Hand-over note: visit to the water company, drinking-water reservoirs

They want an electric unmanned boat that patrols under remote control, gathers floating debris, and samples and analyses the water. For trials and repairs, two people (150 kg in all) must be able to ride in it and steer. They and their sister companies would take 20 a year.

**Work**
- Gather bottles, weed and branches over a swath of at least 1.8 m. Hold 300 litres and 150 kg of wet debris. The dock crane takes the load ashore.
- Make 1.2 m/s in calm water, and run 8 hours at an average load of 1 kW. The quay's charger serves 51.2 V systems at up to 40 A.
- Log temperature, pH, oxygen, conductivity and turbidity, and bring back at least three half-litre samples.

**Limits**
- At most 5.5 m long, 3.0 m wide and 2.2 m high when closed up.
- At most 1,000 kg empty. The dock crane has an adjustable frame with four vertical slings, each ending in a 3.25 t bow shackle.
- It works in 0.8 m of water, also with the crew aboard.
- It comes alongside concrete quays by remote control and may touch at 0.3 m/s.

**Environment and safety**
- Outdoors and wet all year, in fresh water: equipment to IP66.
- No fuel on board, and nothing oil-filled below the waterline.
- With two people aboard it must stay afloat after one hole in the hull.
- Someone aboard, on the quay or at the remote must be able to stop propulsion.

**Money**
They expect to pay about 95,000 euros. That leaves us 60,000 to build one, electronics included, and 15,000 in all for tooling.

---

## What the water has to carry

At the brief's limits the boat floats 1,000 kg of its own, 150 kg of crew and 150 kg of debris. My mass estimate is 870 kg empty, so 1,170 kg loaded. The heaviest single jobs are lifting wet debris that lies heaped at one end, and launching on four slings of which only two may pull.

Heights below are from the skegs' underside, and y runs forward from the stern edge.

## Where the litter goes in

| Choice | Taken | Rejected, and why |
|---|---|---|
| Hull form | Two hulls, 1,000 mm tunnel; bow plates open it to 2.1 m | Single hull with side gear: 1.8 m swath + 1.2 m hull uses all 3.0 m, and the drag sits off centre |
| Gathering | Basket 860 x 800 x 560 mm that sinks and rises | Belt: a 0.7 m rise at 30° takes 1.2 m of length, plus a hopper that still needs emptying |
| Lift | Two self-locking screws | Winch: needs a brake. Hydraulics: oil over drinking water |
| Structure | Welded flat plate | Moulded glass fibre: moulds for hulls, decks and lids would not fit into 15,000 euros |
| Steering | Two fixed pods, 1,560 mm apart | One steered drive: it would hang in the tunnel, in the way of stray litter |

## Hulls that survive a hole

Each hull is 560 mm wide and 3,960 mm long. Together their waterplane is about 4.1 m², so 300 kg of payload sinks the boat about 73 mm.

Four bulkheads part each hull into five rooms: pod, two tanks, batteries, bow. The battery room is the largest, at 1.46 x 0.55 x 0.54 m = 435 litres. Foam and batteries leave about 340 litres to flood. The hulls enclose about 2,100 litres, so 1,760 remain for 1,170 kg.

The bottom rises from z 170 to z 335 at the stern, and the pods hang there. On a straight bottom they would hang 165 mm deeper. I estimate 0.61 m of draught at the stern with two crew, so that would use up nearly all of the 0.8 m.

Three upright 80 x 40 x 4 mm box beams join the hulls, and a fourth lies flat at the stern. About 700 kg hangs between the hulls: 700 x 9.81 / 2 x 0.78 m / 3 = 890 N m a beam, or 55 MPa. Beside a weld 6063-T6 yields at about 65 MPa, so the share that the body above takes must be worked out before release.

## Thrust without a hole for a shaft

An inboard motor needs a shaft tube through the bottom. A pod keeps motor, gearbox and seals outside, cooled by the lake. Its four M10 bolts end in a pad welded under the hull, so none enters it.

The motor gives 3.7 N m; x 4 x 0.95 = 14 N m at 1,300 rpm. A 280 mm propeller of 140 mm pitch turns that into about 540 N (0.19 x 1,000 x 21.6² x 0.28⁴). At 1.2 m/s roughly 60% is left, 650 N from both. A drag area of 0.3 m² asks 0.5 x 1,000 x 1.2² x 0.3 = 216 N.

A 3 mm shear pin on the 16 mm shaft protects the drive: 310 MPa x 7.07 mm² x 16 mm = 35 N m. That clears the motor's 28 N m peak, but lies above the gearbox's rated 30 N m: its maker must confirm 35 N m as a shock load, or a stronger gearbox must go in.

Two lip seals with food-grade grease between them run on a ground, hardened sleeve. There is no oil chamber.

## Lifting a badly loaded basket

Debris, basket and cradle weigh about 200 kg, or 1,960 N. Heaped 300 mm aft, the debris makes a couple of 440 N m on carriages 250 mm long. That presses 1,770 N on each of two faces, and friction of 0.2 adds 710 N. The need is about 2,700 N.

Two 3.8 N m worm motors on Tr20 x 4 screws at 33% efficiency give 2 x 2π x 3.8 x 0.33 / 0.004 = 3,900 N. The stroke is 500 mm at 12 mm/s.

A gate shuts the basket's mouth by its own weight. Two levers hold it up while the basket gathers. After 135 mm of lift it is shut, with the lip at z 325, still under water by my estimate when unmanned. With two crew the surface there is near z 330, so the pegs must move closer to the levers' pivots to shut it sooner.

## Room for two, closed for none

The cockpit well is 920 x 764 mm, with its floor at z 920 and its own scuppers. The console stands on the well's lid. Swung forward it is a helm; swung back it hangs in the well, out of the rain. Bought counterbalance hinges carry it.

The fore hatch weighs about 25 kg, or 160 N m at its hinge. Two 250 N gas springs, which push with about 320 N when compressed, give 154 N m at 241 mm, so it lifts easily. But 20 °C of warming makes that 165 N m, and unlatched it would rise: the springs need a lower charge, set to the weighed hatch.

## Pieces and how they are made

| Family | Material | Process | What it asks of the shape |
|---|---|---|---|
| Hulls, decks, skin, brackets | 5052-H32, mostly 3 and 4 mm | Laser, few folds, weld | Flat facets that meet at their inner edges |
| Beams, posts, rails | 6063-T6 | Sawn stock | Straight lengths, one mitre at most |
| Pod housing, nose, tail | 6061-T6, black anodised | Turned, then milled | Round, seats reached from the ends |
| Basket, cradle | 316 | Laser, saw, weld | Thin sheet; bare, as it scrapes |
| Shafts, pins | 316 | Turned | Round steps, with a few milled flats |
| Seal sleeve | 420 | Turned, hardened, ground | Separate, as the 316 shaft can't be hardened |
| Carriages, rollers, levers | Acetal | Milled, turned, laser | Slides without grease |

At 20 boats a year none of these needs a mould or die. Motors, gearboxes, batteries, lidar, cameras, sampling pump and enclosures are bought.

## Power, leads and the stop chain

Four 51.2 V, 50 Ah packs hold 10.2 kWh. The drives' leads lie in two trays above the bridge deck, and every lead into a hull passes a sealed gland. Hoses take bilge water overboard.

Console button, lanyard, a button in each side and a relay worked by the controller lie in series. Any of them opens the main contactor. Bilge pumps stay live.

With a button in one side only, the quay would have none when the boat lies with its other side to it. The control box has no gland port left, so the port button's lead runs on from the starboard one, over the bridge deck between the two boxes.

## Building and reaching it

1. Weld the hulls, join them by bulkhead, bridge deck and beams, then add the body.
2. Air-test each room, its cover on and its other holes plugged for the test, and paint.
3. Bolt on the bench-built pods; fit pumps, foam, batteries and covers.
4. Fit lift, basket, boxes, leads, mast and lids.

The pod rooms are reached through windows in the cockpit's sides, tanks and batteries through the hatches. The packs lift out from the raised basket.

## Check against the brief

| Target | Verdict |
|---|---|
| 5.5 x 3.0 x 2.2 m | Met: 4.98 x 2.72 x 1.94 m |
| 1,000 kg | To be tested: 870 kg estimated |
| Swath 1.8 m; 300 litres | Met: 2.1 m; 360 litres to the gate's top |
| 150 kg of debris | To be tested: 2,700 N needed, 3,900 N available, half of it a side; a heap in one corner is still to be worked out |
| 1.2 m/s | To be tested |
| 8 h at 1 kW; charger | 8 h met: 10.2 kWh for 8. Charger open: the charging fuse is rated 40 A and should not carry that for hours, and nothing aboard holds the current to 32 A (about 6.3 h). A 50 A fuse must go in, with lead and socket to suit |
| Five values, three samples | Met: sonde, four bottles |
| 0.8 m of water | To be tested: about 0.61 m |
| Afloat after one hole | To be tested: about 6° of heel at worst |
| Two crew | To be tested |
| Sling shackles | Met: four 30 mm eyes on the boat and four of 24 mm on the basket, for 19 mm pins; 1,000 kg on two slings puts 4,900 / (19 x 12) = 21 MPa on the boat's eyes, which yield near 190 |
| Quay at 0.3 m/s | To be tested on the four rollers: their lower supports sit 13 mm below the frames' ends, which must first be brought down behind them |
| IP66 | Not yet met by all: sampling pump, valve block and hand remote are ordered to IP66, but antennas and motor drivers to IP67, sonde and bilge pumps to IP68, as the bilge pumps work under water. IP67 and IP68 cover immersion, not the water jets of IP66. Before release, every part ordered to one of them alone must be ordered to IP66 as well. At IP65 pump and valve block would fall short even under the hatch, and a box round them would take room beside the bottles |
| No fuel; no oil-filled parts below water | Fuel met: batteries only. Oil open: the seals run in grease, but the gearbox's order must name grease too |
| Stop from aboard, quay, remote | Met: console button and lanyard aboard, a button in each side for the quay, the controller's relay for the remote |
| 60,000 euros to build, 15,000 for tooling | Not costed: a priced parts list is needed. No piece asks for a mould or die |

Weak spots still open: two crew trim the boat about 5° by the stern, which leaves some 70 mm under the stern beam; weight must move forward, or the buyer say what waves to expect. The pods have no leak sensor; the Hall board needs a water probe. The basket must be raised before going astern; the controller must enforce it.

design.py (build123d, millimetres) builds the pieces and their assembly, and ends with product, the parts list, where each made piece names the folder of its shop programs. Its other words: bodies: what moves as one, the first standing still; joins: how the copies of a body hold; joints: a tree, each at 0 in the pose drawn; stops: copies that meet at the end of a range; loops: pins that close a linkage; couples: gears, screws, belts and cables; followers: pushed along until they touch; cables: drawn only; order: each copy with the way it comes from, and how far; show: about six seconds of the product at work; carries: the load of its use; yearly: how many are made in a year; spec: the ratings, loads, sizes and flows of such a product; drives: what moves each axis; tools: tool points with their payload; balances: it walks, flies, swims or balances. Part 1 of 6:

FILE: design.py
"""Unmanned patrol and cleaning boat: a welded aluminium catamaran under a faceted body.

x runs to starboard, y forward from the stern edge, z up from the skegs. Of a pair, the starboard copies come first.
"""

from functools import cache
from math import asin, atan, cos, degrees, hypot, pi, radians, sin, tan

from build123d import *


# ---------------------------------------------------------------- stock
SKIN, PLATE, BRACKET, PAD, LUG, MESH, THIN_WALL = 3, 4, 6, 10, 12, 1.5, 2
BEND_R = {MESH: 2, SKIN: 4, PLATE: 5}
VENT_D = 5
CLEAR = {3: 3.4, 4: 4.5, 5: 5.5, 6: 6.6, 8: 9, 10: 11, 12: 13}

# ---------------------------------------------------------------- hulls
HULL_IN, HULL_OUT, HULL_TOP = 500, 1060, 720
HULL_X, HULL_W = (HULL_IN + HULL_OUT) / 2, HULL_OUT - HULL_IN - 2 * PLATE
INNER, OUTER, HULL_LID = HULL_IN + PLATE, HULL_OUT - PLATE, HULL_TOP - PLATE
STERN_Y, STEM_Y = 570, 4530
KEEL_Z, FLAT_Z, STEM_Z, RUN_Y, FLARE_Y = 170, 335, 280, (1030, 1380), 3950  # under water
FLOOR_Z = KEEL_Z + PLATE
BEAM_W, BEAM_H, BEAM_Y = 40, 80, (1760, 2810, 4160)
BULKHEAD_Y, POD_BULKHEAD_Y, FRAME_RIM = (2280, 3745), 1010, 60  # five watertight rooms a hull: pod, two tanks, batteries, bow
TANK_BULKHEAD_Y, HULL_FRAME_Y = BEAM_Y[0] + BEAM_W / 2, BEAM_Y[1] - BEAM_W / 2 - PLATE
GIRDER_X, GIRDER_H, GIRDER_SNIPE = 75, 100, 20  # over the pod's bolts
FOREFOOT_Y = BULKHEAD_Y[1] + PLATE
STRINGER_H, STRINGER_X, STRINGER_Z = 40, 80, 450
STRINGER_L = BULKHEAD_Y[1] - BULKHEAD_Y[0] - PLATE
BEAM_TOP, BRIDGE_END = HULL_TOP + BEAM_H, BEAM_Y[1] + BEAM_W / 2
WEB_FRAME_Y, BOW_FRAME_Y, SOFFIT_STEP = (TANK_BULKHEAD_Y, BULKHEAD_Y[0], HULL_FRAME_Y, BULKHEAD_Y[1]), BEAM_Y[2] - PLATE / 2, 845
TUNNEL_ARCH_X, TUNNEL_ARCH_Z = 490, HULL_LID - BEAM_W  # open up to the stern beam: 210 above the water unmanned, 70 with two crew
WING_Y, WING_GUSSET_Z = 3815, (HULL_LID, 230)  # the bow plates run on to inside the basket's mouth, and shield the gate's levers
SCUPPER, SCUPPER_X, DECK_DRAIN_D, DECK_DRAIN_X, DECK_DRAIN_Y = (70, 30), (400, 530, 1010), 40, 465, (1710, 1810, 2760)
LIMBER_D, LIMBER_X = 40, SCUPPER_X[1:]  # half-round limber holes in the aft frames' feet let the bay ahead drain to the scuppers
STANDPIPE_Y, STANDPIPE_D, BOSS_D, BOSS_THREAD, BOSS_HOLE = 2530, 40, 60, 25, 32
RING_W, COVER_RIM, OPENING_R, COVER_GASKET, GASKET_PLAY = 24, 40, 12, 15, 0.5
POD_COVER = dict(x=0, y=850, width=380, length=380, gaps=(3, 3))  # x runs outboard from the hull's middle
TANK_Y = (1520, 2030)
TANK_COVER = dict(x=-40, width=300, length=420, gaps=(2, 3))
BATTERY_COVER = dict(x=0, y=3255, width=380, length=810, gaps=(3, 6))
BOW_COVER = dict(x=90, y=3945, width=300, length=340, gaps=(2, 3))
GLAND_PADS, POWER_PORTS, SIGNAL_PORTS, VENT_PORT = [(540, POD_COVER["y"]), (540, 3100)], (-100, -50), (0, 50), 100
OUTLET_Y, OUTLET_Z = (970, 2850), 655  # the forward bilge outlets open into the tunnel
RISER_X, RISER_TOP, RISER_HOLE, OUTLET_MITRE, LOOP_W, LOOP_H = 1013, 950, STANDPIPE_D + 0.2, 45, 60, 70  # the aft ones are welded pipes that rise to a vented loop
UNION_AT = (RISER_X, OUTLET_Y[0] - LOOP_W)
TRAY_X, TRAY_W, TRAY_H, TRAY_Y = 510, 140, 20, (1500, 2840)

# ---------------------------------------------------------------- body: starboard corners of the skin's inner face
DECK_Z, DECK_X, SIDE_X, KNUCKLE_Z, CREASE_Y, STERN_X = 1360, 965, 1180, 1120, 1750, 650
UNDER = DECK_Z - PLATE
DECK_NOSE, DECK_FORE, DECK_MID, DECK_AFT = Vector(400, 4460, UNDER), Vector(DECK_X, 3845, UNDER), Vector(DECK_X, CREASE_Y, UNDER), Vector(STERN_X, 245, 1560)
KNUCKLE_FORE, KNUCKLE_AFT, STERN_EDGE = Vector(SIDE_X, 4060, KNUCKLE_Z), Vector(SIDE_X, 900, KNUCKLE_Z), Vector(STERN_X, 0, DECK_Z)
JAW, CHIN_SIDE, CHIN_NOSE, CHIN_DROP = Vector(SIDE_X, 3975, 920), Vector(SIDE_X, 4590, 790), Vector(480, 4930, 900), Vector(0, -50, -55)
BROW_X, QUARTER_TIP_Z, SHEER_AFT_Z, ARCH_FOOT_X, ARCH_X, ARCH_Z = 385, 755, 835, 975, 560, 1030
LUG_Y, LUG_W, LUG_EYE_Z, LUG_FOOT_Z, LUG_EYE_D, LUG_NOTCH = (1040, 3695), 100, 1210, 900, 30, 22
AFT_FRAME_Y = LUG_Y[0] + LUG_W / 2
STERN_BRACKET_X, STERN_BRACKET_Y, STERN_BRACKET_Z, STERN_BRACKET_W, STERN_EAR_X = 460, -45, (1270, 1410), (160, 200), 70
ROLLER_X, ROLLER_Y, ROLLER_Z, ROLLER_D, ROLLER_H, ROLLER_PIN_D, ROLLER_GAP = 1280, (1140, 3660), 860, 160, 50, 20, 3
RAIL_D, RAIL_CLEAR, RAIL_STUB, SHELF_W = 50, 80, 100, 30
FORK_HALF = ROLLER_H / 2 + ROLLER_GAP
RAIL_X = SIDE_X + SKIN + RAIL_D / 2

# ---------------------------------------------------------------- hatches, cockpit, console
HATCH_X, HATCH_Y, HATCH_GAP = 720, (CREASE_Y, 2810, 4100), 6
CARLING_W, CARLING_H, CARLING_X, CARLING_Y = 60, 40, 730, (1720, 4060)
HATCH_BEAM_Y, DROP_IN_PLAY, RIB_W, RIB_H = (CARLING_Y[0] + CARLING_W / 2, HATCH_Y[1]), 1, 20, 40
RIB_L, RIB_INSET = 2 * (CARLING_X - DROP_IN_PLAY) - CARLING_W, (CARLING_W + RIB_W) / 2 + DROP_IN_PLAY  # the aft hatch's ribs locate it in its opening
RIB_Y = ((HATCH_BEAM_Y[0] + RIB_INSET, sum(HATCH_BEAM_Y) / 2, HATCH_BEAM_Y[1] - RIB_INSET), (3090, 3440, 3790))
STILE_X, STILE_Y, HATCH_SEAL_W = 680, (2860, 4060), 7.5
LATCH_X, LATCH_Y, LATCH_LEVER, LATCH_CAM = 555, 2865, 70, 45
SADDLE_Y, GROMMET_HOLE, LARGE_GROMMET_HOLE = (2480, 2900, 3300, 3700, 3950), 20, 30
HANDLE_X, HANDLE_Y, HANDLE_PITCH, HANDLE_H = 615, (2665, 2945), 140, 45
HINGE_X, HINGE_L, HINGE_LEAF, HINGE_R, HINGE_HOLES = 535, 130, 40, 6, [(-45, 30), (45, 30)]
HINGE_Y, HINGE_Z = HATCH_Y[2] + HATCH_GAP / 2, DECK_Z + HINGE_R + 1
LEDGE_Y, LEDGE_X, HATCH_SWITCH_AT = (4085, BOW_FRAME_Y), 670, (300, 4070)
DECK_STOP_Y = 2500  # a stop button in each side band, within reach from a quay
WELL_X, WELL_RUN, WELL_FLOOR_Z, COAMING_H = 460, (420, 1190), 920, 25  # WELL_RUN: aft from the deck's crease
LID_W, LID_L, LID_RIM, LID_SHUT_H, LID_BUFFER_H, LID_HINGE_X = 970, 850, COAMING_H - 2, COAMING_H + SKIN, 65, 300
COAMING_TRIM, STRAP_L, STRAP_H = (3, 2, 8), 500, 30  # the trim's crown, wall and leg; the straps run on as the lid's ribs
BARREL_D, BARREL_L, BARREL_FOOT, ARM_W, ARM_SCREWS = 44, 180, 90, 32, (42, 78)  # the lid's balancing hinges
LID_LATCH_AT, KEEPER_GAP = (200, 335), 22
STAY_X, STAY_Y, STAY_FORK_H, PIN_D = 645, (3700, 3845), 28, 10  # the fore hatch's gas springs, from the hull deck to the hatch
LID_BUFFERS = [(x, 340) for x in (380, -380)]
LID_HANDLE_Y, WELL_WINDOW = 370, (620, 1060, 940, 1400)
CONSOLE_W, CONSOLE_Y, CONSOLE_TOP, CONSOLE_LIP, CONSOLE_H, CONSOLE_FOOT, CONSOLE_EDGE = 680, (-310, 140), 35, 28, 255, 28, 40
CONSOLE_SCREWS = [(x, y) for x in (280, -280) for y in (CONSOLE_Y[0] - 18, CONSOLE_Y[1] + 18)]
DISPLAYS = {"Status display": (-210, 365, 140, 120), "Chart display": (110, 355, 340, 200)}  # x, up the slope, width, height
CONTROLS = {"Joystick": (-225, 150), "Lanyard switch": (20, 130), "Mode selector": (120, 130), "Stop button": (230, 130)}
REMOTE_AT, JUNCTION = (-200, 320), (200, 40, 100, 50, 30)

# ---------------------------------------------------------------- mast and deck fittings
MAST_X, MAST_FOOT_Y, MAST_TOP_Y, MAST_Z = 130, (4190, 4440), (4145, 4405), 1815
MAST_CABLE_AT = (-95, 4268)  # the leads rise beside the port cheek, out of the camera's view
MAST_BOLTS = [(x, y) for x in (95, -95) for y in (4220, 4315, 4410)]
TRIM_W, TRIM_LIP = 10, 2
STEP_X, STEP_Y, STEP_L, STEP_H = 105, 4265, 220, 50
STEP_SCREWS = [(x, y) for x in (120, -120) for y in (-80, 80)]
LIDAR_Y, LIDAR_W, LIDAR_H, LIDAR_SCREWS, LIDAR_PLUG_Y = 4285, 120, 65, [(x, y) for x in (40, -40) for y in (40, -40)], 4320
CAMERA_Y, CAMERA_D, CAMERA_BASE_H, CAMERA_TILT_Z, CAMERA_PCD = 4240, 110, 185, 1555, 70
POST_X, POST_Y, POST_D, POST_H, POST_CAP_D, POST_CABLE_X = 860, (1945, 3640), 50, 110, 120, 16
CAP_T, DOUBLER = 15, (200, 160)  # tapped caps on the posts, and doublers under the deck
STEM_D, STEM_H, STEM_STUD, ANTENNA_D, ANTENNA_THREAD, ANTENNA_PITCH = 20, 130, 16, 165, 15.875, 2.309  # 5/8-11 UNC survey thread
LAMP_X, LAMP_Y, LAMP_POST_D, LAMP_POST_H, LAMP_CAP_D, LAMP_D = 315, 4300, 40, 75, 60, 105
WHIP_AT, WHIP_POST_H = (-540, 330), 115
RADIO_AT, RADIO_SIZE, STERN_CAMERA_RUN, YOKE_W, YOKE_L, YOKE_H = (-635, 310), (265, 300, 135), 1385, 250, 150, 190
RADIO_SCREWS, YOKE_SCREWS = [(x, y) for x in (100, -100) for y in (120, -120)], [(x, 0) for x in (80, -80)]
ROPE_AT, ROPE_R, ROPE_D = (-230, 2625), 170, 12
SONAR_X, SONAR_WEDGE_D, SONAR_WEDGE_WALL, SONAR_WEDGE_L, STERN_WAY = 250, 45, 7, 12, (560, 1420)

# ---------------------------------------------------------------- pods: z runs forward from the housing's aft face
POD_Y, POD_Z, POD_D, POD_L, POD_FLAT, POD_FLATS, POD_PCD = 750, 160, 120, 215, 57, (30, 178), 102
SPIGOT_D, SPIGOT_L, GROOVE_D, GROOVE = 84, 14, 79.3, (5, 9)
GEAR_D, GEAR_Z, GEAR_PCD, GEAR_RATIO, WEB_END = 70, (22, 62), 40, 4, 80
STATOR_D, STATOR_BORE, STATOR_Z, WINDING_L, CHAMBER_D = 76, 48, (126, 186), 10, 72
STATOR_KEY_D, STATOR_KEY_AT, STATOR_KEY_Z, SKIRT_BORE, SKIRT_GAP, ROTOR_FLAT = 6, (38.8, 0), 180, 70, 1.6, 7
POD_LEADS = dict(u=(-5.5, -2, 4), v=(0, -2, 4), w=(5.5, -2, 4), hall=(0, -7, 4), thermistor=(0, 4, 2))  # across and ahead of the strut's middle, diameter
HALL_D, HALL_BORE, HALL_PCD, HALL_Z, HALL_R, HALL_PLUG = 68, 20, 56, 88, 15.5, (0, 25)
MAGNET_Z, STRUT_AT, TIE_Z, CABLE_BORE = (93, 98), 104, 44, 20
TAIL_L, NOSE_L, CAP_GRIP, FLUTE_W, RETAINER_PCD, SEAL_D, SEAL_H = 70, 90, 10, 10, 60, 35, 7
THRUST_Z, HUB_Z, HUB_D, SHAFT_END = (-30, 1.8), (-139, -74), 56, -160
SHROUD_D, SHROUD_BORE, TAIL_END = 64, HUB_D + 1.5, HUB_Z[1] - 8  # a rope guard: the tail laps over the hub, so that line and film wind outside it
SLEEVE_D, SLEEVE_Z, PRELOAD_GAP = 19.96, (HUB_Z[1], -52), 1.5
SHEAR_PIN_D, SHEAR_PIN_Z = 3, TAIL_END - 4  # it shears at about 35 N m
PROP_D, PROP_PITCH, GUARD_W, GUARD_NOTCH, SKEG_TAIL = 280, 140, 80, (7.5, 20), 189
BLADE = [(18, 44, 11), (45, 60, 9), (72, 80, 7), (98, 86, 5), (122, 68, 3.5), (PROP_D / 2 - 1, 24, 2)]  # radius, chord, thickness
STRUT_CHORD, STRUT_T, POD_GASKET, POD_GASKET_W = 140, 36, 15, 12
TIE_RING, CABLE_RING, RING_CORD, RING_SEAT = 10, 24, 2, 1.5  # O-rings under the strut, squeezed 25%
FLANGE_Z, STRUT_Y = FLAT_Z - LUG - PAD, POD_Y + STRUT_AT
STRUT_Z, GUARD_R, GUARD_Z = POD_Z + POD_FLAT, FLANGE_Z - POD_Z, sum(HUB_Z) / 2
POD_PAD, POD_BOLTS, POD_WINDOW = (190, 200), [(x, y) for x in (75, -75) for y in (75, -75)], (66, 144)
TIES, SKEG_SCREWS = [(0, TIE_Z), (0, -TIE_Z)], [(x, y) for x in (9, -9) for y in (55, -55)]
DRIVER_SCREWS, PAD_SCREWS, ANODE_Z = [(x, y) for x in (45, -45) for y in (75, -75)], [(48, 0), (-48, 0)], 375
BILGE_PUMPS = [(750, FLAT_Z + PLATE, 0), (2955, FLOOR_Z, 90)]  # y, floor, turn: one in each room that cables or pipes enter
PACK_SIZE, PACK_Y, PACK_SCREWS, PACK_BAIL_H = (250, 230, 280), (3170, 3470), [(x, y) for x in (100, -100) for y in (126, -126)], 50
PACK_Z = FLOOR_Z + STRINGER_H + LUG
PACK_POSTS = [(0, -90), (0, -50), (0, 60)]  # plus, minus, manager
FOAM_SIZE, FOAM_X = (180, 440, 390), 115
FOAM_Y = BULKHEAD_Y[0] + PLATE + FOAM_SIZE[1] / 2
# Foam fills 88 of the aft tank's 200 litres, glued to its bulkheads and clear of the shell's seams. With any one room flooded and two crew aboard, the boat heels 6 degrees at most.
TANK_FOAM_SIZE, TANK_FOAM_X, TANK_FOAM_Z, TANK_FOAM_LANE = (180, 330, 370), 130, (344, 240), -55  # the aft row stands over the run
TANK_FOAM_Y = (POD_BULKHEAD_Y + PLATE + TANK_FOAM_SIZE[1] / 2, TANK_BULKHEAD_Y - TANK_FOAM_SIZE[1] / 2)
TANK_FOAM = [(x, y, z) for y, z in zip(TANK_FOAM_Y, TANK_FOAM_Z) for x in (TANK_FOAM_X, -TANK_FOAM_X)]

# ---------------------------------------------------------------- basket lift: x runs outboard from the screw
LIFT_X, LIFT_Y, LIFT_STROKE, LIFT_LEAD = 470, 3350, 500, 4
COLUMN_W, COLUMN_DEEP, COLUMN_WALL, COLUMN_Z = 100, 50, 5, 450
CARRIAGE_H, CARRIAGE_IN, CARRIAGE_PLAY, NUT_SLOT, NUT_D = 250, -23, 0.5, (66, 17), 32
COLUMN_H, COLUMN_BACK = CARRIAGE_H + LIFT_STROKE, HULL_IN - LIFT_X
HEAD_Z, HEAD_D, HEAD_H, HEAD_SEAT, WORM_H = COLUMN_Z + COLUMN_H + PAD, 80, 30, 4, 40
HEAD_SCREWS, NUT_SCREWS, LIFT_MOTOR_END = [(x, y) for x in (22, -22) for y in (22, -22)], [(0, 24), (0, -24)], (43, 165, 20)
CRADLE_SCREWS, TARGET_Z, TARGET_SEAT = [(y, z) for y in (32, -32) for z in (55, 225)], 90, (14, 8.5)
LIMIT_Z = (TARGET_Z + 3, TARGET_Z + LIFT_STROKE - 3)  # each switch sees the target from about 9 mm before its stop
GUARD_FIN_Y, GUARD_FIN = 44, [(-42, 0), (8, 0), (8, 130), (-42, 78)]
SHIM_T = 3  # chosen from 0 to 6 to suit the welded tunnel's width
CRADLE_X, CRADLE_HALF, CRADLE_TUBE = LIFT_X + CARRIAGE_IN - SHIM_T - PLATE, 400, 30
CRADLE_TUBE_Y = (280, -370)  # far apart, so that the basket can't tip; uneven, so that it seats only with its mouth forward
BASKET_W, BASKET_L, BASKET_H, BASKET_Z, BAIL_D, BAIL_Y, BAIL_DOWN, BAIL_VENT, EYE_X = 800, 860, 560, 160, 32, 350, 25, 100, 350  # raised, its flush sides stand between the columns' caps
BASKET_LIP, LIP_W, LIP_H = 30, 10, 40  # its top lies 110 or more under water, with or without a crew
CLEAT_Y, CLEAT_H, RUNNER_X, RUNNER_H, RUNNER_BRIDGE, LEAD_IN = (210, 40, -130, -300), 40, 390, 60, 10, 30
GUIDE_DEEP, GUIDE_H, GATE_H, GATE_FLANGE_HALF, GATE_FLANGE = 20, 610, 500, 375, 20
GATE_HALF, GATE_Y, GATE_DROP = BASKET_W / 2 - SKIN - DROP_IN_PLAY, (BASKET_L + LIP_W) / 2, 470  # open, it leaves 280 clear above the water
GATE_BAR_D, GATE_BAR_HALF, GATE_BAR_AT = 10, 470, (11.5, 6.5)
# Two levers on the cradle ride on pegs in the tunnel and carry the gate's bar: 135 of lift shuts the gate, while the lip is still under water.
LEVER_PIVOT, LEVER_L, LEVER_H, LEVER_T, LEVER_TIP, LEVER_BORE, LEVER_PLAY = (72, 430), 455, 30, 15, 10, 10.2, 0.2
PEG_D, PEG_L, PEG_AHEAD, LEVER_REST, LEVER_STOP_RUN, STOP_HEAD_D = 20, 52, 107, -36, 230, 13
SLOT_W, SLOT_L, SLOT_PITCH, SLOT_ROW = 20, 215, 50, 240

# ---------------------------------------------------------------- electrics and sampler
BOX, BOX_WALL, BOX_LID, POWER_Y, CONTROL_Y, MOUNT_H = (400, 300, 150), 3, 12, 2620, 2220, 20
BOX_Z, CHASSIS, CHASSIS_UP = HULL_TOP + MOUNT_H, (340, 260), 12
BOX_MOUNTS, BOX_POSTS = [(x, y) for x in (214, -214) for y in (138, -138)], [(x, y) for x in (190, -190) for y in (140, -140)]
CHASSIS_SCREWS, CHASSIS_Z = [(x, y) for x in (160, -160) for y in (120, -120)], BOX_Z + CHASSIS_UP + BRACKET
POWER_GLANDS = dict(pack_plus=100, drive_plus=35, drive_minus=-55, pack_minus=-100)  # along each end wall
POWER_GLAND_Z, LINK_GLANDS, CHARGE_GLAND_X, KEY_GLAND_X = 115, dict(coil=-94, computer=10, board=50, lift=90), 135, -135
CONTROL_GLANDS = [(y, z) for z in (92, 125) for y in range(-108, 109, 36)]
POWER_UNITS = {  # x, y, length, width, height
    "Plus bar": (0, 100, 150, 30, 28), "Minus bar": (0, -100, 150, 30, 28), "Contactor": (0, 42, 56, 56, 52), "Charge fuse": (125, 100, 44, 24, 26),
    "Starboard fuse": (105, 35, 70, 30, 30), "Port fuse": (-105, 35, 70, 30, 30), "Converter": (30, -35, 160, 80, 45), "Precharge unit": (-112, -15, 60, 30, 22)}
CONTROL_UNITS = {"Computer": (-88, 55, 130, 105, 42), "Satellite receiver": (-88, -70, 110, 75, 36), "Lift driver": (85, -70, 110, 75, 30)}
BOARD_AT, BOARD_SIZE, BOARD_T, SPACER_H = (82, 52), (160, 110), 1.6, 8
BOARD_HOLES = [(x, y) for x in (-75, 0, 75) for y in (-50, 50)]
BOARD_PLUGS = {
    "port driver": (-58, -46), "port pack": (-39, -46), "port sonar": (-20, -46), "starboard sonar": (20, -46), "starboard pack": (39, -46), "starboard driver": (58, -46),
    "pump": (-58, -33), "sonde": (-39, -33), "computer": (-20, -33), "valves": (20, -33), "lift": (39, -33), "console": (61, -33),
    "bilge": (-61, 45), "port lamp": (-44, 45), "starboard lamp": (-29, 45), "stop": (-12, 45), "coil": (18, 45), "supply": (45, 45)}
SAMPLER_Y, SAMPLER_BASE = 1895, (860, 170)
SAMPLER_Z, FOOT_T = HULL_TOP + PAD, 8
SAMPLER_UNITS = {"Sampling pump": (-340, 0, 90, 90, 70), "Flow cell": (-200, 0, 80, 80, 150), "Valve block": (180, 60, 300, 36, 45)}
RACK_AT, RACK_L, RACK_W, RACK_H, BOTTLE_D, BOTTLE_H = (180, -25), 380, 100, 90, 70, 170
BOTTLES, RACK_SCREWS = [(x, 0) for x in (-135, -45, 45, 135)], [(x, 0) for x in (207, -207)]
INTAKE_L, SOCKET_AT, KEY_AT, WELL_GLANDS_AT = 550, (200, 1150), (-200, 1150), [(370, 1280), (410, 1280)]
ISOLATOR_AT, ISOLATOR_D, ISOLATOR_SCREWS, BILGE_PANEL = (0, 1050), 72, [(x, y) for x in (38, -38) for y in (38, -38)], (0, 1230, 160, 80, 45)


# ---------------------------------------------------------------- geometry of the skin
def port(point):
    return Vector(-point.X, point.Y, point.Z)


def on_side(s, *corners):
    """Starboard points as they are for s = 0, mirrored for s = 1."""
    return [port(Vector(c)) if s else Vector(c) for c in corners]


def along(a, b, **where):
    """The point on the line from a to b that has the given X, Y or Z."""
    (axis, value), = where.items()
    return a + (b - a) * ((value - getattr(a, axis)) / (getattr(b, axis) - getattr(a, axis)))


def pierce(a, b, *corners):
    """Where the line from a to b meets the plane of three corners."""
    normal = (corners[1] - corners[0]).cross(corners[2] - corners[0])
    return a + (b - a) * ((corners[0] - a).dot(normal) / (b - a).dot(normal))


def frame(origin, z=(0, 0, 1), x=None):
    return Location(Plane(origin, x_dir=x or ((0, 1, 0) if abs(Vector(z).X) > 0.9 else (1, 0, 0)), z_dir=z))


def across(y):
    """For a plate drawn in x and z, whose aft face is at y."""
    return frame((0, y + PLATE, 0), (0, -1, 0))


def lengthwise(x):
    """For a plate drawn in y and z, whose port face is at x."""
    return frame((x, 0, 0), (1, 0, 0))


def pair(*places, flip=None):
    """The starboard places, then their mirror images. A flat plate of thickness flip is turned over."""
    planes = [Plane(p) for p in places]
    if flip is None:
        return [*places, *(Location(Plane(port(p.origin), -port(p.x_dir), port(p.z_dir))) for p in planes)]
    return [*places, *(Location(Plane(port(p.origin + p.z_dir * flip), port(p.x_dir), -port(p.z_dir))) for p in planes)]


def spots(place, points, z=0, down=False):
    """Places at points of a pattern, at height z in the frame of place; down turns them over."""
    return [place * Pos(x, y, z) * Rot(180 * down, 0, 0) for x, y in points]


def circle(pcd, count, start=45):
    return [(pcd / 2 * cos(radians(start + k * 360 / count)), pcd / 2 * sin(radians(start + k * 360 / count))) for k in range(count)]


class Facet:
    """A plate laid outward from its corners, which run anticlockwise seen from outside.
    Neighbours meet at their inner edges, and the open vee is welded; back sets the first edge in where they would cross."""

    def __init__(self, *corners, back=0):
        normal = sum((a.cross(b) for a, b in zip(corners, corners[1:] + corners[:1])), Vector())
        self.plane = Plane(corners[0], x_dir=corners[1] - corners[0], z_dir=normal)
        self.place = Location(self.plane)
        flat = [self.plane.to_local_coords(c) for c in corners]
        flat[:2] = along(flat[0], flat[-1], Y=back), along(flat[1], flat[2], Y=back)
        self.outline = [(p.X, p.Y) for p in flat]

    def flat(self, point):
        p = self.plane.to_local_coords(Vector(point))
        return p.X, p.Y


BROW = along(KNUCKLE_FORE, KNUCKLE_FORE + DECK_NOSE - DECK_FORE, X=BROW_X)
THROAT = pierce(BROW, along(JAW, JAW + BROW - KNUCKLE_FORE, X=BROW_X), JAW, CHIN_SIDE, CHIN_NOSE)
QUARTER_TIP = pierce(Vector(SIDE_X, 0, QUARTER_TIP_Z), Vector(SIDE_X, 1, QUARTER_TIP_Z), KNUCKLE_AFT, DECK_AFT, STERN_EDGE)
SHEER_AFT, SHEER_FORE = along(KNUCKLE_AFT, QUARTER_TIP, Z=SHEER_AFT_Z), CHIN_SIDE + CHIN_DROP
ARCH_FOOT, ARCH_TOP = Vector(ARCH_FOOT_X, QUARTER_TIP.Y, QUARTER_TIP_Z), Vector(ARCH_X, along(STERN_EDGE, QUARTER_TIP, Z=ARCH_Z).Y, ARCH_Z)


def sheer(y, x=OUTER):
    return Vector(x, y, along(SHEER_AFT, SHEER_FORE, Y=y).Z)


def keel(x, y):
    """A point on the underside of the rising forefoot."""
    return Vector(x, y, KEEL_Z + (STEM_Z - KEEL_Z) * (y - FOREFOOT_Y) / (STEM_Y - FOREFOOT_Y))


FASCIA_LAP = 6  # the side plate runs on past the fascia, which butts against it
SIDE = Facet(SHEER_AFT, sheer(SHEER_FORE.Y + FASCIA_LAP, SIDE_X), along(JAW, CHIN_SIDE, Y=CHIN_SIDE.Y + FASCIA_LAP), JAW, KNUCKLE_FORE, KNUCKLE_AFT)
BAND = Facet(KNUCKLE_AFT, KNUCKLE_FORE, DECK_FORE, DECK_MID)
BOW_FACET = Facet(KNUCKLE_FORE, BROW, DECK_NOSE, DECK_FORE)
BROW_PLATE = Facet(BROW, port(BROW), port(DECK_NOSE), DECK_NOSE)
SHOULDER = Facet(KNUCKLE_AFT, DECK_MID, DECK_AFT)
QUARTER = Facet(QUARTER_TIP, KNUCKLE_AFT, DECK_AFT, STERN_EDGE)
STERN_PANEL = Facet(port(STERN_EDGE), STERN_EDGE, DECK_AFT, port(DECK_AFT))
TRANSOM = Facet(STERN_EDGE, port(STERN_EDGE), port(QUARTER_TIP), port(ARCH_FOOT), port(ARCH_TOP), ARCH_TOP, ARCH_FOOT, QUARTER_TIP)
CHIN = Facet(JAW, CHIN_SIDE, CHIN_NOSE, THROAT)
CHIN_CENTRE = Facet(CHIN_NOSE, port(CHIN_NOSE), port(THROAT), THROAT)
UNDERCUT = Facet(JAW, THROAT, BROW, KNUCKLE_FORE, back=SKIN)
UNDERCUT_CENTRE = Facet(THROAT, port(THROAT), port(BROW), BROW, back=SKIN)
FASCIA_SWEEP = (CHIN_NOSE - CHIN_SIDE).cross(CHIN_DROP).normalized().X
FASCIA = Facet(CHIN_SIDE, SHEER_FORE, CHIN_NOSE + CHIN_DROP, CHIN_NOSE, back=SKIN * abs(FASCIA_SWEEP) / (1 - FASCIA_SWEEP**2) ** 0.5)
FASCIA_CENTRE = Facet(port(CHIN_NOSE), CHIN_NOSE, CHIN_NOSE + CHIN_DROP, port(CHIN_NOSE + CHIN_DROP))
SOFFIT = Facet(sheer(STERN_Y), sheer(STERN_Y, SIDE_X), sheer(STEM_Y, SIDE_X), sheer(STEM_Y))
BOW_LINE = Vector(INNER, FLARE_Y), Vector(OUTER, STEM_Y)
WING_X, WING_ROOT_Y = along(*BOW_LINE, Y=WING_Y).X, along(*BOW_LINE, X=HULL_IN).Y
BOW_PLATE = Facet(keel(OUTER, STEM_Y), keel(WING_X, WING_Y), Vector(WING_X, WING_Y, HULL_TOP), Vector(OUTER, STEM_Y, HULL_TOP))
FOREFOOT = Facet(keel(INNER, FOREFOOT_Y), keel(OUTER, FOREFOOT_Y), keel(OUTER, STEM_Y), keel(INNER, FLARE_Y), back=0.6)

# The aft deck rises toward the stern. In its frames x runs to port, y aft from the crease, z square to the deck.
RAKE = atan((DECK_AFT.Z - UNDER) / (CREASE_Y - DECK_AFT.Y))
AFT_UNDER = frame((0, CREASE_Y, UNDER), (0, sin(RAKE), cos(RAKE)), (-1, 0, 0))
AFT_TOP = AFT_UNDER * Pos(0, 0, PLATE)
WELL_Y = round(CREASE_Y - WELL_RUN[0] * cos(RAKE))


def under_aft_deck(y):
    return along(DECK_MID, DECK_AFT, Y=y).Z


def spot(place, x=0, y=0, z=0):
    return (place * Pos(x, y, z)).position


# The lid's pivot lies in its outer face, LID_SHUT_H above the deck; open, the lid is level on its buffers.
PIVOT_RUN = (DECK_Z + LID_BUFFER_H - spot(AFT_TOP, 0, 0, LID_SHUT_H).Z) / sin(RAKE)
PIVOT, LID_REACH, LID_SWING = spot(AFT_TOP, 0, PIVOT_RUN, LID_SHUT_H), sum(WELL_RUN) / 2 - PIVOT_RUN, 180 - degrees(RAKE)
LEAN = (MAST_TOP_Y[0] - TRIM_W - HINGE_Y, MAST_Z + TRIM_LIP - HINGE_Z)  # the open fore hatch leans on the mast's edge trim
HATCH_SWING = round(90 + degrees(atan(LEAN[0] / LEAN[1]) + asin((HINGE_Z - DECK_Z) / hypot(*LEAN))), 2)
STAY_FOOT, STAY_HEAD = Vector(STAY_X, STAY_Y[0], HULL_TOP + STAY_FORK_H), Vector(STAY_X, STAY_Y[1], UNDER - STAY_FORK_H)
STAY, STAY_L = frame(STAY_FOOT, STAY_HEAD - STAY_FOOT), (STAY_HEAD - STAY_FOOT).length
STAY_OPEN_L = (spot(Pos(0, HINGE_Y, HINGE_Z) * Rot(-HATCH_SWING, 0, 0) * Pos(0, -HINGE_Y, -HINGE_Z), *STAY_HEAD) - STAY_FOOT).length
BARREL_END = -LUG - 1  # along the pivot, from the strap's inboard face
BARREL_BOLTS = [(x, BARREL_END - z) for x in (34, -34) for z in (20, BARREL_L - 20)]
HINGE_FOOT_BOLTS = [(s * (LID_HINGE_X - PAD / 2 + z), PIVOT_RUN + x) for s in (-1, 1) for x, z in BARREL_BOLTS]
LID = Pos(0, PIVOT.Y + LID_REACH, PIVOT.Z)
CONSOLE = LID * Pos(0, 0, SKIN)
CONSOLE_RAKE = atan((CONSOLE_H - CONSOLE_LIP) / (CONSOLE_Y[1] - CONSOLE_TOP - CONSOLE_Y[0]))
SLOPE = Pos(0, CONSOLE_Y[0], CONSOLE_LIP) * Rot(degrees(CONSOLE_RAKE), 0, 0) * Pos(0, 0, SKIN / 2)  # the panel's outer face
RADIO = AFT_TOP * Pos(-RADIO_AT[0], RADIO_AT[1], 0)
YOKE = AFT_TOP * Pos(0, STERN_CAMERA_RUN, 0)
WHIP_FOOT = Vector(*WHIP_AT, under_aft_deck(WHIP_AT[1]) + PLATE / cos(RAKE))
WHIP_HOLE = (-WHIP_AT[0], (CREASE_Y - WHIP_AT[1]) / cos(RAKE))
SONAR_DIP = -asin(UNDERCUT_CENTRE.plane.z_dir.Z)  # the wedges take it out, so that the sonars look level
SONAR_WALL = SKIN / cos(SONAR_DIP)
SONARS = [along(THROAT, BROW, Z=(THROAT.Z + BROW.Z) / 2) + Vector(x - BROW_X, 0, 0) for x in (SONAR_X, -SONAR_X)]
DECK_STOP_AT = (DECK_STOP_Y - KNUCKLE_AFT.Y, BAND.flat(DECK_MID)[1] / 2)
PODS = [frame((x, POD_Y, POD_Z), (0, 1, 0), (-1, 0, 0)) for x in (HULL_X, -HULL_X)]
LIFTS = [Pos(LIFT_X, LIFT_Y, 0), Pos(-LIFT_X, LIFT_Y, 0) * Rot(0, 0, 180)]
BAR_REACH = Vector(GATE_Y + GATE_BAR_AT[0], BASKET_Z + BASKET_LIP + GATE_DROP + GATE_BAR_AT[1]) - Vector(LEVER_PIVOT)
LEVER_UP = atan(BAR_REACH.Y / BAR_REACH.X) - asin((LEVER_H + GATE_BAR_D) / 2 / BAR_REACH.length)
LEVER_SWING = round(degrees(LEVER_UP) - LEVER_REST, 2)
PEG_Z = LEVER_PIVOT[1] + PEG_AHEAD * tan(LEVER_UP) - (LEVER_H + PEG_D) / 2 / cos(LEVER_UP)
LEVER_STOP = tuple(spot(Pos(LEVER_PIVOT) * Rot(0, 0, LEVER_REST), LEVER_STOP_RUN, -(LEVER_H + STOP_HEAD_D) / 2))[:2]
POWER, CONTROL, SAMPLER = Pos(0, POWER_Y, BOX_Z), Pos(0, CONTROL_Y, BOX_Z), Pos(0, SAMPLER_Y, SAMPLER_Z)
BOARD = Pos(BOARD_AT[0], CONTROL_Y + BOARD_AT[1], CHASSIS_Z + SPACER_H)


# ---------------------------------------------------------------- features that many pieces share
BASE = (Align.CENTER, Align.CENTER, Align.MIN)


def holes(d, points):
    """Round holes in the sketch being drawn."""
    with Locations(*points):
        Circle(d / 2, mode=Mode.SUBTRACT)


def bores(d, points, z0, z1, place=Location(), mode=Mode.SUBTRACT):
    """Round holes (or bosses) in the part being built, from z0 to z1 in the frame of place."""
    with Locations(*spots(place, points, min(z0, z1))):
        Cylinder(d / 2, abs(z1 - z0), align=BASE, mode=mode)


def boss(d, z0, z1, points=((0, 0),), place=Location()):
    bores(d, points, z0, z1, place, Mode.ADD)


def block(length, width, z0, z1, at=(0, 0), mode=Mode.ADD):
    with Locations((*at, z0)):
        Box(length, width, z1 - z0, align=BASE, mode=mode)


def outline(points, radius=0):
    """A polygon as a sketch, its corners rounded if a radius is given."""
    area = sum(a[0] * b[1] - a[1] * b[0] for a, b in zip(points, [*points[1:], points[0]]))
    with BuildSketch() as shape:
        Polygon(*(points if area > 0 else points[::-1]), align=None)
        if radius:
            fillet(shape.vertices(), radius)
    return shape.sketch


def mirrored(half):
    return [*half, *((-x, y) for x, y in reversed(half))]


def plate(points, thickness, *patterns, windows=()):
    """A flat plate with an outline, patterns of (diameter, points) and windows with round corners."""
    with BuildPart() as part:
        with BuildSketch():
            add(outline(points))
            for d, at in patterns:
                holes(d, at)
            for window in windows:
                add(outline(window, 25), mode=Mode.SUBTRACT)
        extrude(amount=thickness)
    return part.part


def panel(length, width, radius, thickness, *patterns):
    """A rectangular plate with round corners about its middle."""
    with BuildPart() as part:
        with BuildSketch():
            RectangleRounded(length, width, radius)
            for d, at in patterns:
                holes(d, at)
        extrude(amount=thickness)
    return part.part


def disc(diameter, thickness, *patterns):
    with BuildPart() as part:
        with BuildSketch():
            Circle(diameter / 2)
            for d, at in patterns:
                holes(d, at)
        extrude(amount=thickness)
    return part.part


def ears(x, y, length, *_):
    """The two screws of a bought unit with a flange at each end."""
    return [(x + s * (length / 2 + 6), y) for s in (1, -1)]


def rectangle(x0, x1, y0, y1):
    return [(x0, y0), (x1, y0), (x1, y1), (x0, y1)]


def folded(path, thickness):
    """The section of a folded sheet whose middle runs along path."""
    points = [Vector(*p) for p in path]
    ways = [(b - a).normalized() for a, b in zip(points, points[1:])]
    normals = [Vector(-w.Y, w.X) for w in ways]
    mitres = [normals[0], *((a + b) / (1 + a.dot(b)) for a, b in zip(normals, normals[1:])), normals[-1]]
    left_turns = [a.cross(b).Z > 0 for a, b in zip(ways, ways[1:])]
    with BuildSketch() as section:
        with BuildLine():
            faces = [[p + m * (side * thickness / 2) for p, m in zip(points, mitres)] for side in (1, -1)]
            for face, inside_if_left in zip(faces, (True, False)):
                FilletPolyline(*face, radius=[BEND_R[thickness] + thickness * (left != inside_if_left) for left in left_turns])
            Line(faces[0][0], faces[1][0])
            Line(faces[0][-1], faces[1][-1])
        make_face()
    return section.sketch


def hat(half_width, height, foot, thickness):
    """The middle line of a top-hat section that stands on z = 0."""
    return mirrored([(half_width + foot, thickness / 2), (half_width, thickness / 2), (half_width, height - thickness / 2)])


def tube(d, wall, length):
    with BuildPart() as part:
        with BuildSketch():
            Circle(d / 2)
            Circle(d / 2 - wall, mode=Mode.SUBTRACT)
        extrude(amount=length)
    return part.part


def mitred_tube(d, wall, length, angle):
    """Its foot is cut at the angle; length is taken along its axis."""
    with BuildPart() as part:
        with BuildSketch(Plane.XY.offset(length)):
            Circle(d / 2)
            Circle(d / 2 - wall, mode=Mode.SUBTRACT)
        extrude(amount=-length - d)
        split(bisect_by=Plane((0, 0, 0), z_dir=(0, sin(angle), cos(angle))))
    return part.part


def box_section(w, h, wall, length, vent=False):
    """A box section about its middle, along z; the vent lets welding gas out through its -y wall."""
    with BuildPart() as part:
        with BuildSketch():
            RectangleRounded(w, h, 2 * wall)
            RectangleRounded(w - 2 * wall, h - 2 * wall, wall, mode=Mode.SUBTRACT)
        extrude(amount=length / 2, both=True)
        if vent:
            bores(VENT_D, [(0, 0)], 0, h, Rot(90, 0, 0))
    return part.part


def channel(w, h, wall):
    """A channel's section, its back on y = 0."""
    return outline(mirrored([(w / 2, 0), (w / 2, h), (w / 2 - wall, h), (w / 2 - wall, wall)]))


def turned(*profiles):
    """The half section of a round piece through (diameter, z) points; a third number is the radius of the arc that leads there."""
    points = [p for profile in profiles for p in profile]
    with BuildSketch(Plane.XZ) as section:
        with BuildLine():
            for a, b in zip(points, points[1:] + points[:1]):
                if len(b) > 2:
                    RadiusArc((a[0] / 2, a[1]), (b[0] / 2, b[1]), -b[2])
                elif a[:2] != b:
                    Line((a[0] / 2, a[1]), (b[0] / 2, b[1]))
        make_face()
    return section.sketch


def round_piece(*profiles):
    with BuildPart() as part:
        revolve(turned(*profiles), Axis.Z)
    return part.part


# ---------------------------------------------------------------- hulls
BOTTOM_LINE = [(STERN_Y, FLAT_Z), (RUN_Y[0], FLAT_Z), (RUN_Y[1], KEEL_Z), (FOREFOOT_Y, KEEL_Z)]


def make_hull_bottom():
    with BuildPart() as part:
        extrude(Plane.YZ * folded([(y, z + PLATE / 2) for y, z in BOTTOM_LINE], PLATE), HULL_W / 2, both=True)
        bores(BOSS_HOLE, [(0, STRUT_Y), (0, STANDPIPE_Y)], KEEL_Z, FLAT_Z + PLATE)  # under the pod's gland and the standpipe
    return part.part


def make_forefoot():
    return plate(FOREFOOT.outline, PLATE)


def make_inner_side():
    bow = [(WING_ROOT_Y, keel(0, WING_ROOT_Y).Z), (WING_ROOT_Y, HULL_TOP)]
    return plate([*BOTTOM_LINE, *bow, (STERN_Y, HULL_TOP)], PLATE, (22.5, [(OUTLET_Y[1], OUTLET_Z)]))


def make_outer_side():
    return plate([*BOTTOM_LINE, (STEM_Y, STEM_Z), (STEM_Y, sheer(STEM_Y).Z), (STERN_Y, sheer(STERN_Y).Z)], PLATE, (RISER_HOLE, [(OUTLET_Y[0], OUTLET_Z)]))


def make_bow_plate():
    return plate(BOW_PLATE.outline, PLATE)


def make_wing_gusset():
    """It ties the bow plate's wing to the tunnel wall"""
    return plate([(HULL_IN, WING_ROOT_Y), (WING_X, WING_Y), (HULL_IN, WING_Y)], PLATE)


def make_soffit():
    return plate(SOFFIT.outline, SKIN)


def make_hull_deck():
    with BuildPart() as part:
        with BuildSketch():
            add(outline([(INNER, STERN_Y), (OUTER, STERN_Y), (OUTER, STEM_Y), (INNER, FLARE_Y)]))
            for cover in (POD_COVER, *(dict(TANK_COVER, y=y) for y in TANK_Y), BATTERY_COVER, BOW_COVER):
                with Locations((HULL_X + cover["x"], cover["y"])):
                    RectangleRounded(cover["width"] - 2 * COVER_RIM, cover["length"] - 2 * COVER_RIM, OPENING_R, mode=Mode.SUBTRACT)
            holes(24, [(x, y + step) for x, y in GLAND_PADS for step in (*POWER_PORTS, *SIGNAL_PORTS, VENT_PORT)])
            holes(BOSS_HOLE, [(HULL_X, STANDPIPE_Y), UNION_AT])
            holes(RISER_HOLE, [(RISER_X, OUTLET_Y[0])])
        extrude(amount=PLATE)
    return part.part


def make_bulkhead():
    return plate(rectangle(-HULL_W / 2, HULL_W / 2, FLOOR_Z, HULL_LID), PLATE)


def make_pod_bulkhead():
    """It shuts off the small room that holds the pod's gland and takes the skeg's blows"""
    return plate(rectangle(-HULL_W / 2, HULL_W / 2, FLAT_Z + PLATE, HULL_LID), PLATE)


def make_hull_frame():
    with BuildPart() as part:
        with BuildSketch():
            add(outline(rectangle(-HULL_W / 2, HULL_W / 2, FLOOR_Z, HULL_LID)))
            add(outline(rectangle(FRAME_RIM - HULL_W / 2, HULL_W / 2 - FRAME_RIM, FLOOR_Z + FRAME_RIM, HULL_LID - FRAME_RIM), 40), mode=Mode.SUBTRACT)
            holes(30, [(0, FLOOR_Z)])  # limber hole
            with Locations((STRINGER_X, FLOOR_Z), (-STRINGER_X, FLOOR_Z)):
                Rectangle(PLATE + 1, 2 * STRINGER_H + 2, mode=Mode.SUBTRACT)
            with Locations((HULL_W / 2, STRINGER_Z), (-HULL_W / 2, STRINGER_Z)):
                Rectangle(2 * STRINGER_H + 2, PLATE + 1, mode=Mode.SUBTRACT)
        extrude(amount=PLATE)
    return part.part


def make_pod_girder():
    """It takes the pod's thrust and knocks to the bulkheads at its ends; its cut corners let bilge water through"""
    half_length = (POD_BULKHEAD_Y - STERN_Y) / 2
    return plate(mirrored([(half_length - GIRDER_SNIPE, 0), (half_length, GIRDER_SNIPE), (half_length, GIRDER_H)]), BRACKET)


def make_standpipe():
    """A wet well through the hull, clear of the basket's wake: the sampler draws from the port one and drains into the starboard one"""
    return tube(STANDPIPE_D, PLATE, HULL_LID - FLOOR_Z)


def make_outlet_stub():
    """It is welded through the side, inside and out, and mitred to its riser."""
    return mitred_tube(STANDPIPE_D, PLATE, HULL_OUT + PLATE - RISER_X, radians(OUTLET_MITRE))


def make_outlet_riser():
    """It leads the outlet up through the hull's deck, so that no hose or fitting in the hull stands open to the water"""
    return mitred_tube(STANDPIPE_D, PLATE, RISER_TOP - OUTLET_Z, radians(OUTLET_MITRE))


def make_gland_boss():
    return disc(BOSS_D, PAD, (BOSS_THREAD, [(0, 0)]))


def make_stringer():
    with BuildPart() as part:
        block(PLATE, STRINGER_H, 0, STRINGER_L)
    return part.part


def make_stern_bulkhead():
    aft = STERN_Y - PLATE
    rise = [along(KNUCKLE_AFT, corner, Y=aft) for corner in (QUARTER_TIP, DECK_AFT)]
    top = (along(DECK_MID, DECK_AFT, Y=aft).X, under_aft_deck(STERN_Y))
    with BuildPart() as part:
        with BuildSketch():
            add(outline(mirrored([(HULL_OUT, FLAT_Z), (HULL_OUT, sheer(STERN_Y).Z), (SIDE_X, sheer(STERN_Y).Z), *((p.X, p.Z) for p in rise), top])))
            with Locations((0, FLAT_Z)):
                RectangleRounded(2 * TUNNEL_ARCH_X, 2 * (TUNNEL_ARCH_Z - FLAT_Z), 60, mode=Mode.SUBTRACT)
            scuppers = [(x, HULL_TOP) for x in SCUPPER_X] + [(SCUPPER_X[0], WELL_FLOOR_Z)]  # for the inner deck and the cockpit
            with Locations(*[(x, z + 1 + SCUPPER[1] / 2) for x, z in mirrored(scuppers)]):
                RectangleRounded(*SCUPPER, 6, mode=Mode.SUBTRACT)
            holes(GROMMET_HOLE, mirrored([STERN_WAY]))  # cable ways
        extrude(amount=PLATE)
    return part.part


def make_bridge_deck():
    mounts = [(x, y + box) for box in (POWER_Y, CONTROL_Y) for x, y in BOX_MOUNTS]
    return plate(rectangle(-HULL_IN, HULL_IN, STERN_Y, BRIDGE_END), PLATE, (CLEAR[6], mounts), (DECK_DRAIN_D, mirrored([(DECK_DRAIN_X, y) for y in DECK_DRAIN_Y])))


def make_cross_beam():
    return box_section(BEAM_W, BEAM_H, PLATE, 2 * OUTER)


def web_edge():
    """A frame's outer edge, from the hull deck past the soffit to the knuckle."""
    return [(OUTER, HULL_TOP), (OUTER, SOFFIT_STEP), (SIDE_X, SOFFIT_STEP), (SIDE_X, KNUCKLE_Z)]


def web_window(x, top):
    return [(x + FRAME_RIM, HULL_TOP + FRAME_RIM), (OUTER - FRAME_RIM, HULL_TOP + FRAME_RIM), (SIDE_X - FRAME_RIM, SOFFIT_STEP + 100),
            (SIDE_X - FRAME_RIM, KNUCKLE_Z - 25), (DECK_X - 30, UNDER - FRAME_RIM), (x + FRAME_RIM, top - FRAME_RIM)]


def make_web_frame():
    x = CARLING_X + CARLING_W / 2
    return plate([(x, HULL_TOP), *web_edge(), (DECK_X, UNDER), (x, UNDER)], PLATE, windows=[web_window(x, UNDER)])

def make_aft_frame():
    x, top = WELL_X + PLATE, under_aft_deck(AFT_FRAME_Y + PLATE)
    crease, edge = along(KNUCKLE_AFT, DECK_MID, Y=AFT_FRAME_Y), along(DECK_MID, DECK_AFT, Y=AFT_FRAME_Y)
    limbers = (LIMBER_D, [(at, HULL_TOP) for at in LIMBER_X])
    return plate([(x, HULL_TOP), *web_edge(), (crease.X, crease.Z), (edge.X, top), (x, top)], PLATE, limbers, windows=[web_window(x, top)])


def make_bow_frame():
    deck, knuckle = along(DECK_FORE, DECK_NOSE, Y=BOW_FRAME_Y + PLATE), along(KNUCKLE_FORE, BROW, Y=BOW_FRAME_Y + PLATE)
    foot = along(deck, knuckle, X=DECK_X)
    window = [(FRAME_RIM, BEAM_TOP + FRAME_RIM), (foot.X - FRAME_RIM, BEAM_TOP + FRAME_RIM), (foot.X - FRAME_RIM, foot.Z - 35), (deck.X - 20, UNDER - FRAME_RIM), (FRAME_RIM, UNDER - FRAME_RIM)]
    return plate(mirrored([(foot.X, BEAM_TOP), (foot.X, foot.Z), (deck.X, UNDER)]), PLATE, windows=[window, [(-x, z) for x, z in window]])


def cover_screws(cover):
    (x, y), (across_gaps, along_gaps) = ((cover[size] - RING_W) / 2 for size in ("width", "length")), cover["gaps"]
    sides = [(s * x, y * (2 * k / along_gaps - 1)) for s in (1, -1) for k in range(along_gaps + 1)]
    return sides + [(x * (2 * k / across_gaps - 1), e * y) for e in (1, -1) for k in range(1, across_gaps)]


def border(width, length, outer, inner, thickness):
    """What lies between two insets of a rectangle."""
    with BuildPart() as part:
        with BuildSketch():
            RectangleRounded(width - 2 * outer, length - 2 * outer, OPENING_R + inner - outer)
            RectangleRounded(width - 2 * inner, length - 2 * inner, OPENING_R, mode=Mode.SUBTRACT)
        extrude(amount=thickness)
    return part.part


def cover_ring(cover):
    """The cover is screwed down hard on it. The deck closes its threads from below, and they lie outside the seal."""
    with BuildPart() as part:
        with BuildSketch():
            RectangleRounded(cover["width"], cover["length"], RING_W / 2)
            RectangleRounded(cover["width"] - 2 * RING_W, cover["length"] - 2 * RING_W, OPENING_R + COVER_RIM - RING_W, mode=Mode.SUBTRACT)
            holes(6, cover_screws(cover))
        extrude(amount=PAD)
    return part.part


def cover_gasket(cover):
    """Closed-cell EPDM sponge at its free height. It is bonded to the deck inside the ring, where the cover squeezes it by a third."""
    return border(cover["width"], cover["length"], RING_W + GASKET_PLAY, COVER_RIM, COVER_GASKET)


def cover_plate(cover, *patterns):
    return panel(cover["width"], cover["length"], RING_W / 2, BRACKET, (CLEAR[6], cover_screws(cover)), *patterns)


def make_pod_cover_ring():
    return cover_ring(POD_COVER)


def make_tank_cover_ring():
    return cover_ring(TANK_COVER)


def make_battery_cover_ring():
    return cover_ring(BATTERY_COVER)


def make_bow_cover_ring():
    return cover_ring(BOW_COVER)


def make_pod_cover_gasket():
    return cover_gasket(POD_COVER)


def make_tank_cover_gasket():
    return cover_gasket(TANK_COVER)


def make_battery_cover_gasket():
    return cover_gasket(BATTERY_COVER)


def make_bow_cover_gasket():
    return cover_gasket(BOW_COVER)


def make_pod_cover():
    """The motor driver hangs under it and sheds its heat through it."""
    return cover_plate(POD_COVER, (CLEAR[5], DRIVER_SCREWS))


def make_tank_cover():
    """Its M16 port takes the air line for the leak test, then a vent plug."""
    return cover_plate(TANK_COVER, (16, [(0, 0)]))


def make_battery_cover():
    return cover_plate(BATTERY_COVER)


def make_bow_cover():
    """The bow is inspected and pumped dry through it. Its M16 port takes the air line for the leak test, then a vent plug"""
    return cover_plate(BOW_COVER, (16, [(0, 0)]))


def make_pod_pad():
    """It is welded on under the bottom, which closes its threads: no bolt passes into the hull."""
    with BuildPart() as part:
        with BuildSketch():
            RectangleRounded(*POD_PAD, 15)
            RectangleRounded(*POD_WINDOW, OPENING_R + POD_GASKET_W + GASKET_PLAY, mode=Mode.SUBTRACT)
            holes(10, POD_BOLTS)
        extrude(amount=LUG)
    return part.part


def make_pod_gasket():
    """At its free height. It lies in the pad's window, where the flange squeezes it against the bottom by a fifth."""
    return border(*POD_WINDOW, GASKET_PLAY, GASKET_PLAY + POD_GASKET_W, POD_GASKET)


def make_mounting_pad():
    return panel(126, 50, 10, PAD, (6, PAD_SCREWS))


def make_gland_pad():
    return panel(50, 260, 10, PAD, (20, [(0, y) for y in POWER_PORTS]), (16, [(0, y) for y in (*SIGNAL_PORTS, VENT_PORT)]))


def make_battery_bearer():
    return panel(PACK_SIZE[0], 40, 5, LUG, (8, [(x, 0) for x, y in PACK_SCREWS if y > 0]))


def make_cable_tray():
    with BuildPart() as part:
        extrude(channel(TRAY_W, TRAY_H, SKIN), TRAY_Y[1] - TRAY_Y[0])
    return part.part


# ---------------------------------------------------------------- body
def make_side_plate():
    return plate(SIDE.outline, SKIN)


def make_side_band():
    with BuildPart() as part:
        with BuildSketch():
            add(outline(BAND.outline))
            with Locations(*[(y - KNUCKLE_AFT.Y, 0) for y in LUG_Y]):
                Rectangle(LUG_W, 2 * LUG_NOTCH, mode=Mode.SUBTRACT)
            holes(22.5, [DECK_STOP_AT])
        extrude(amount=SKIN)
    return part.part


def make_bow_facet():
    return plate(BOW_FACET.outline, SKIN)


def make_brow():
    return plate(BROW_PLATE.outline, SKIN)


def make_shoulder():
    return plate(SHOULDER.outline, SKIN)


def make_quarter():
    return plate(QUARTER.outline, SKIN)


def make_stern_panel():
    return plate(STERN_PANEL.outline, SKIN)


def make_transom():
    return plate(TRANSOM.outline, SKIN)


def make_chin():
    return plate(CHIN.outline, SKIN)


def make_chin_centre():
    return plate(CHIN_CENTRE.outline, SKIN)


def make_undercut():
    return plate(UNDERCUT.outline, SKIN)
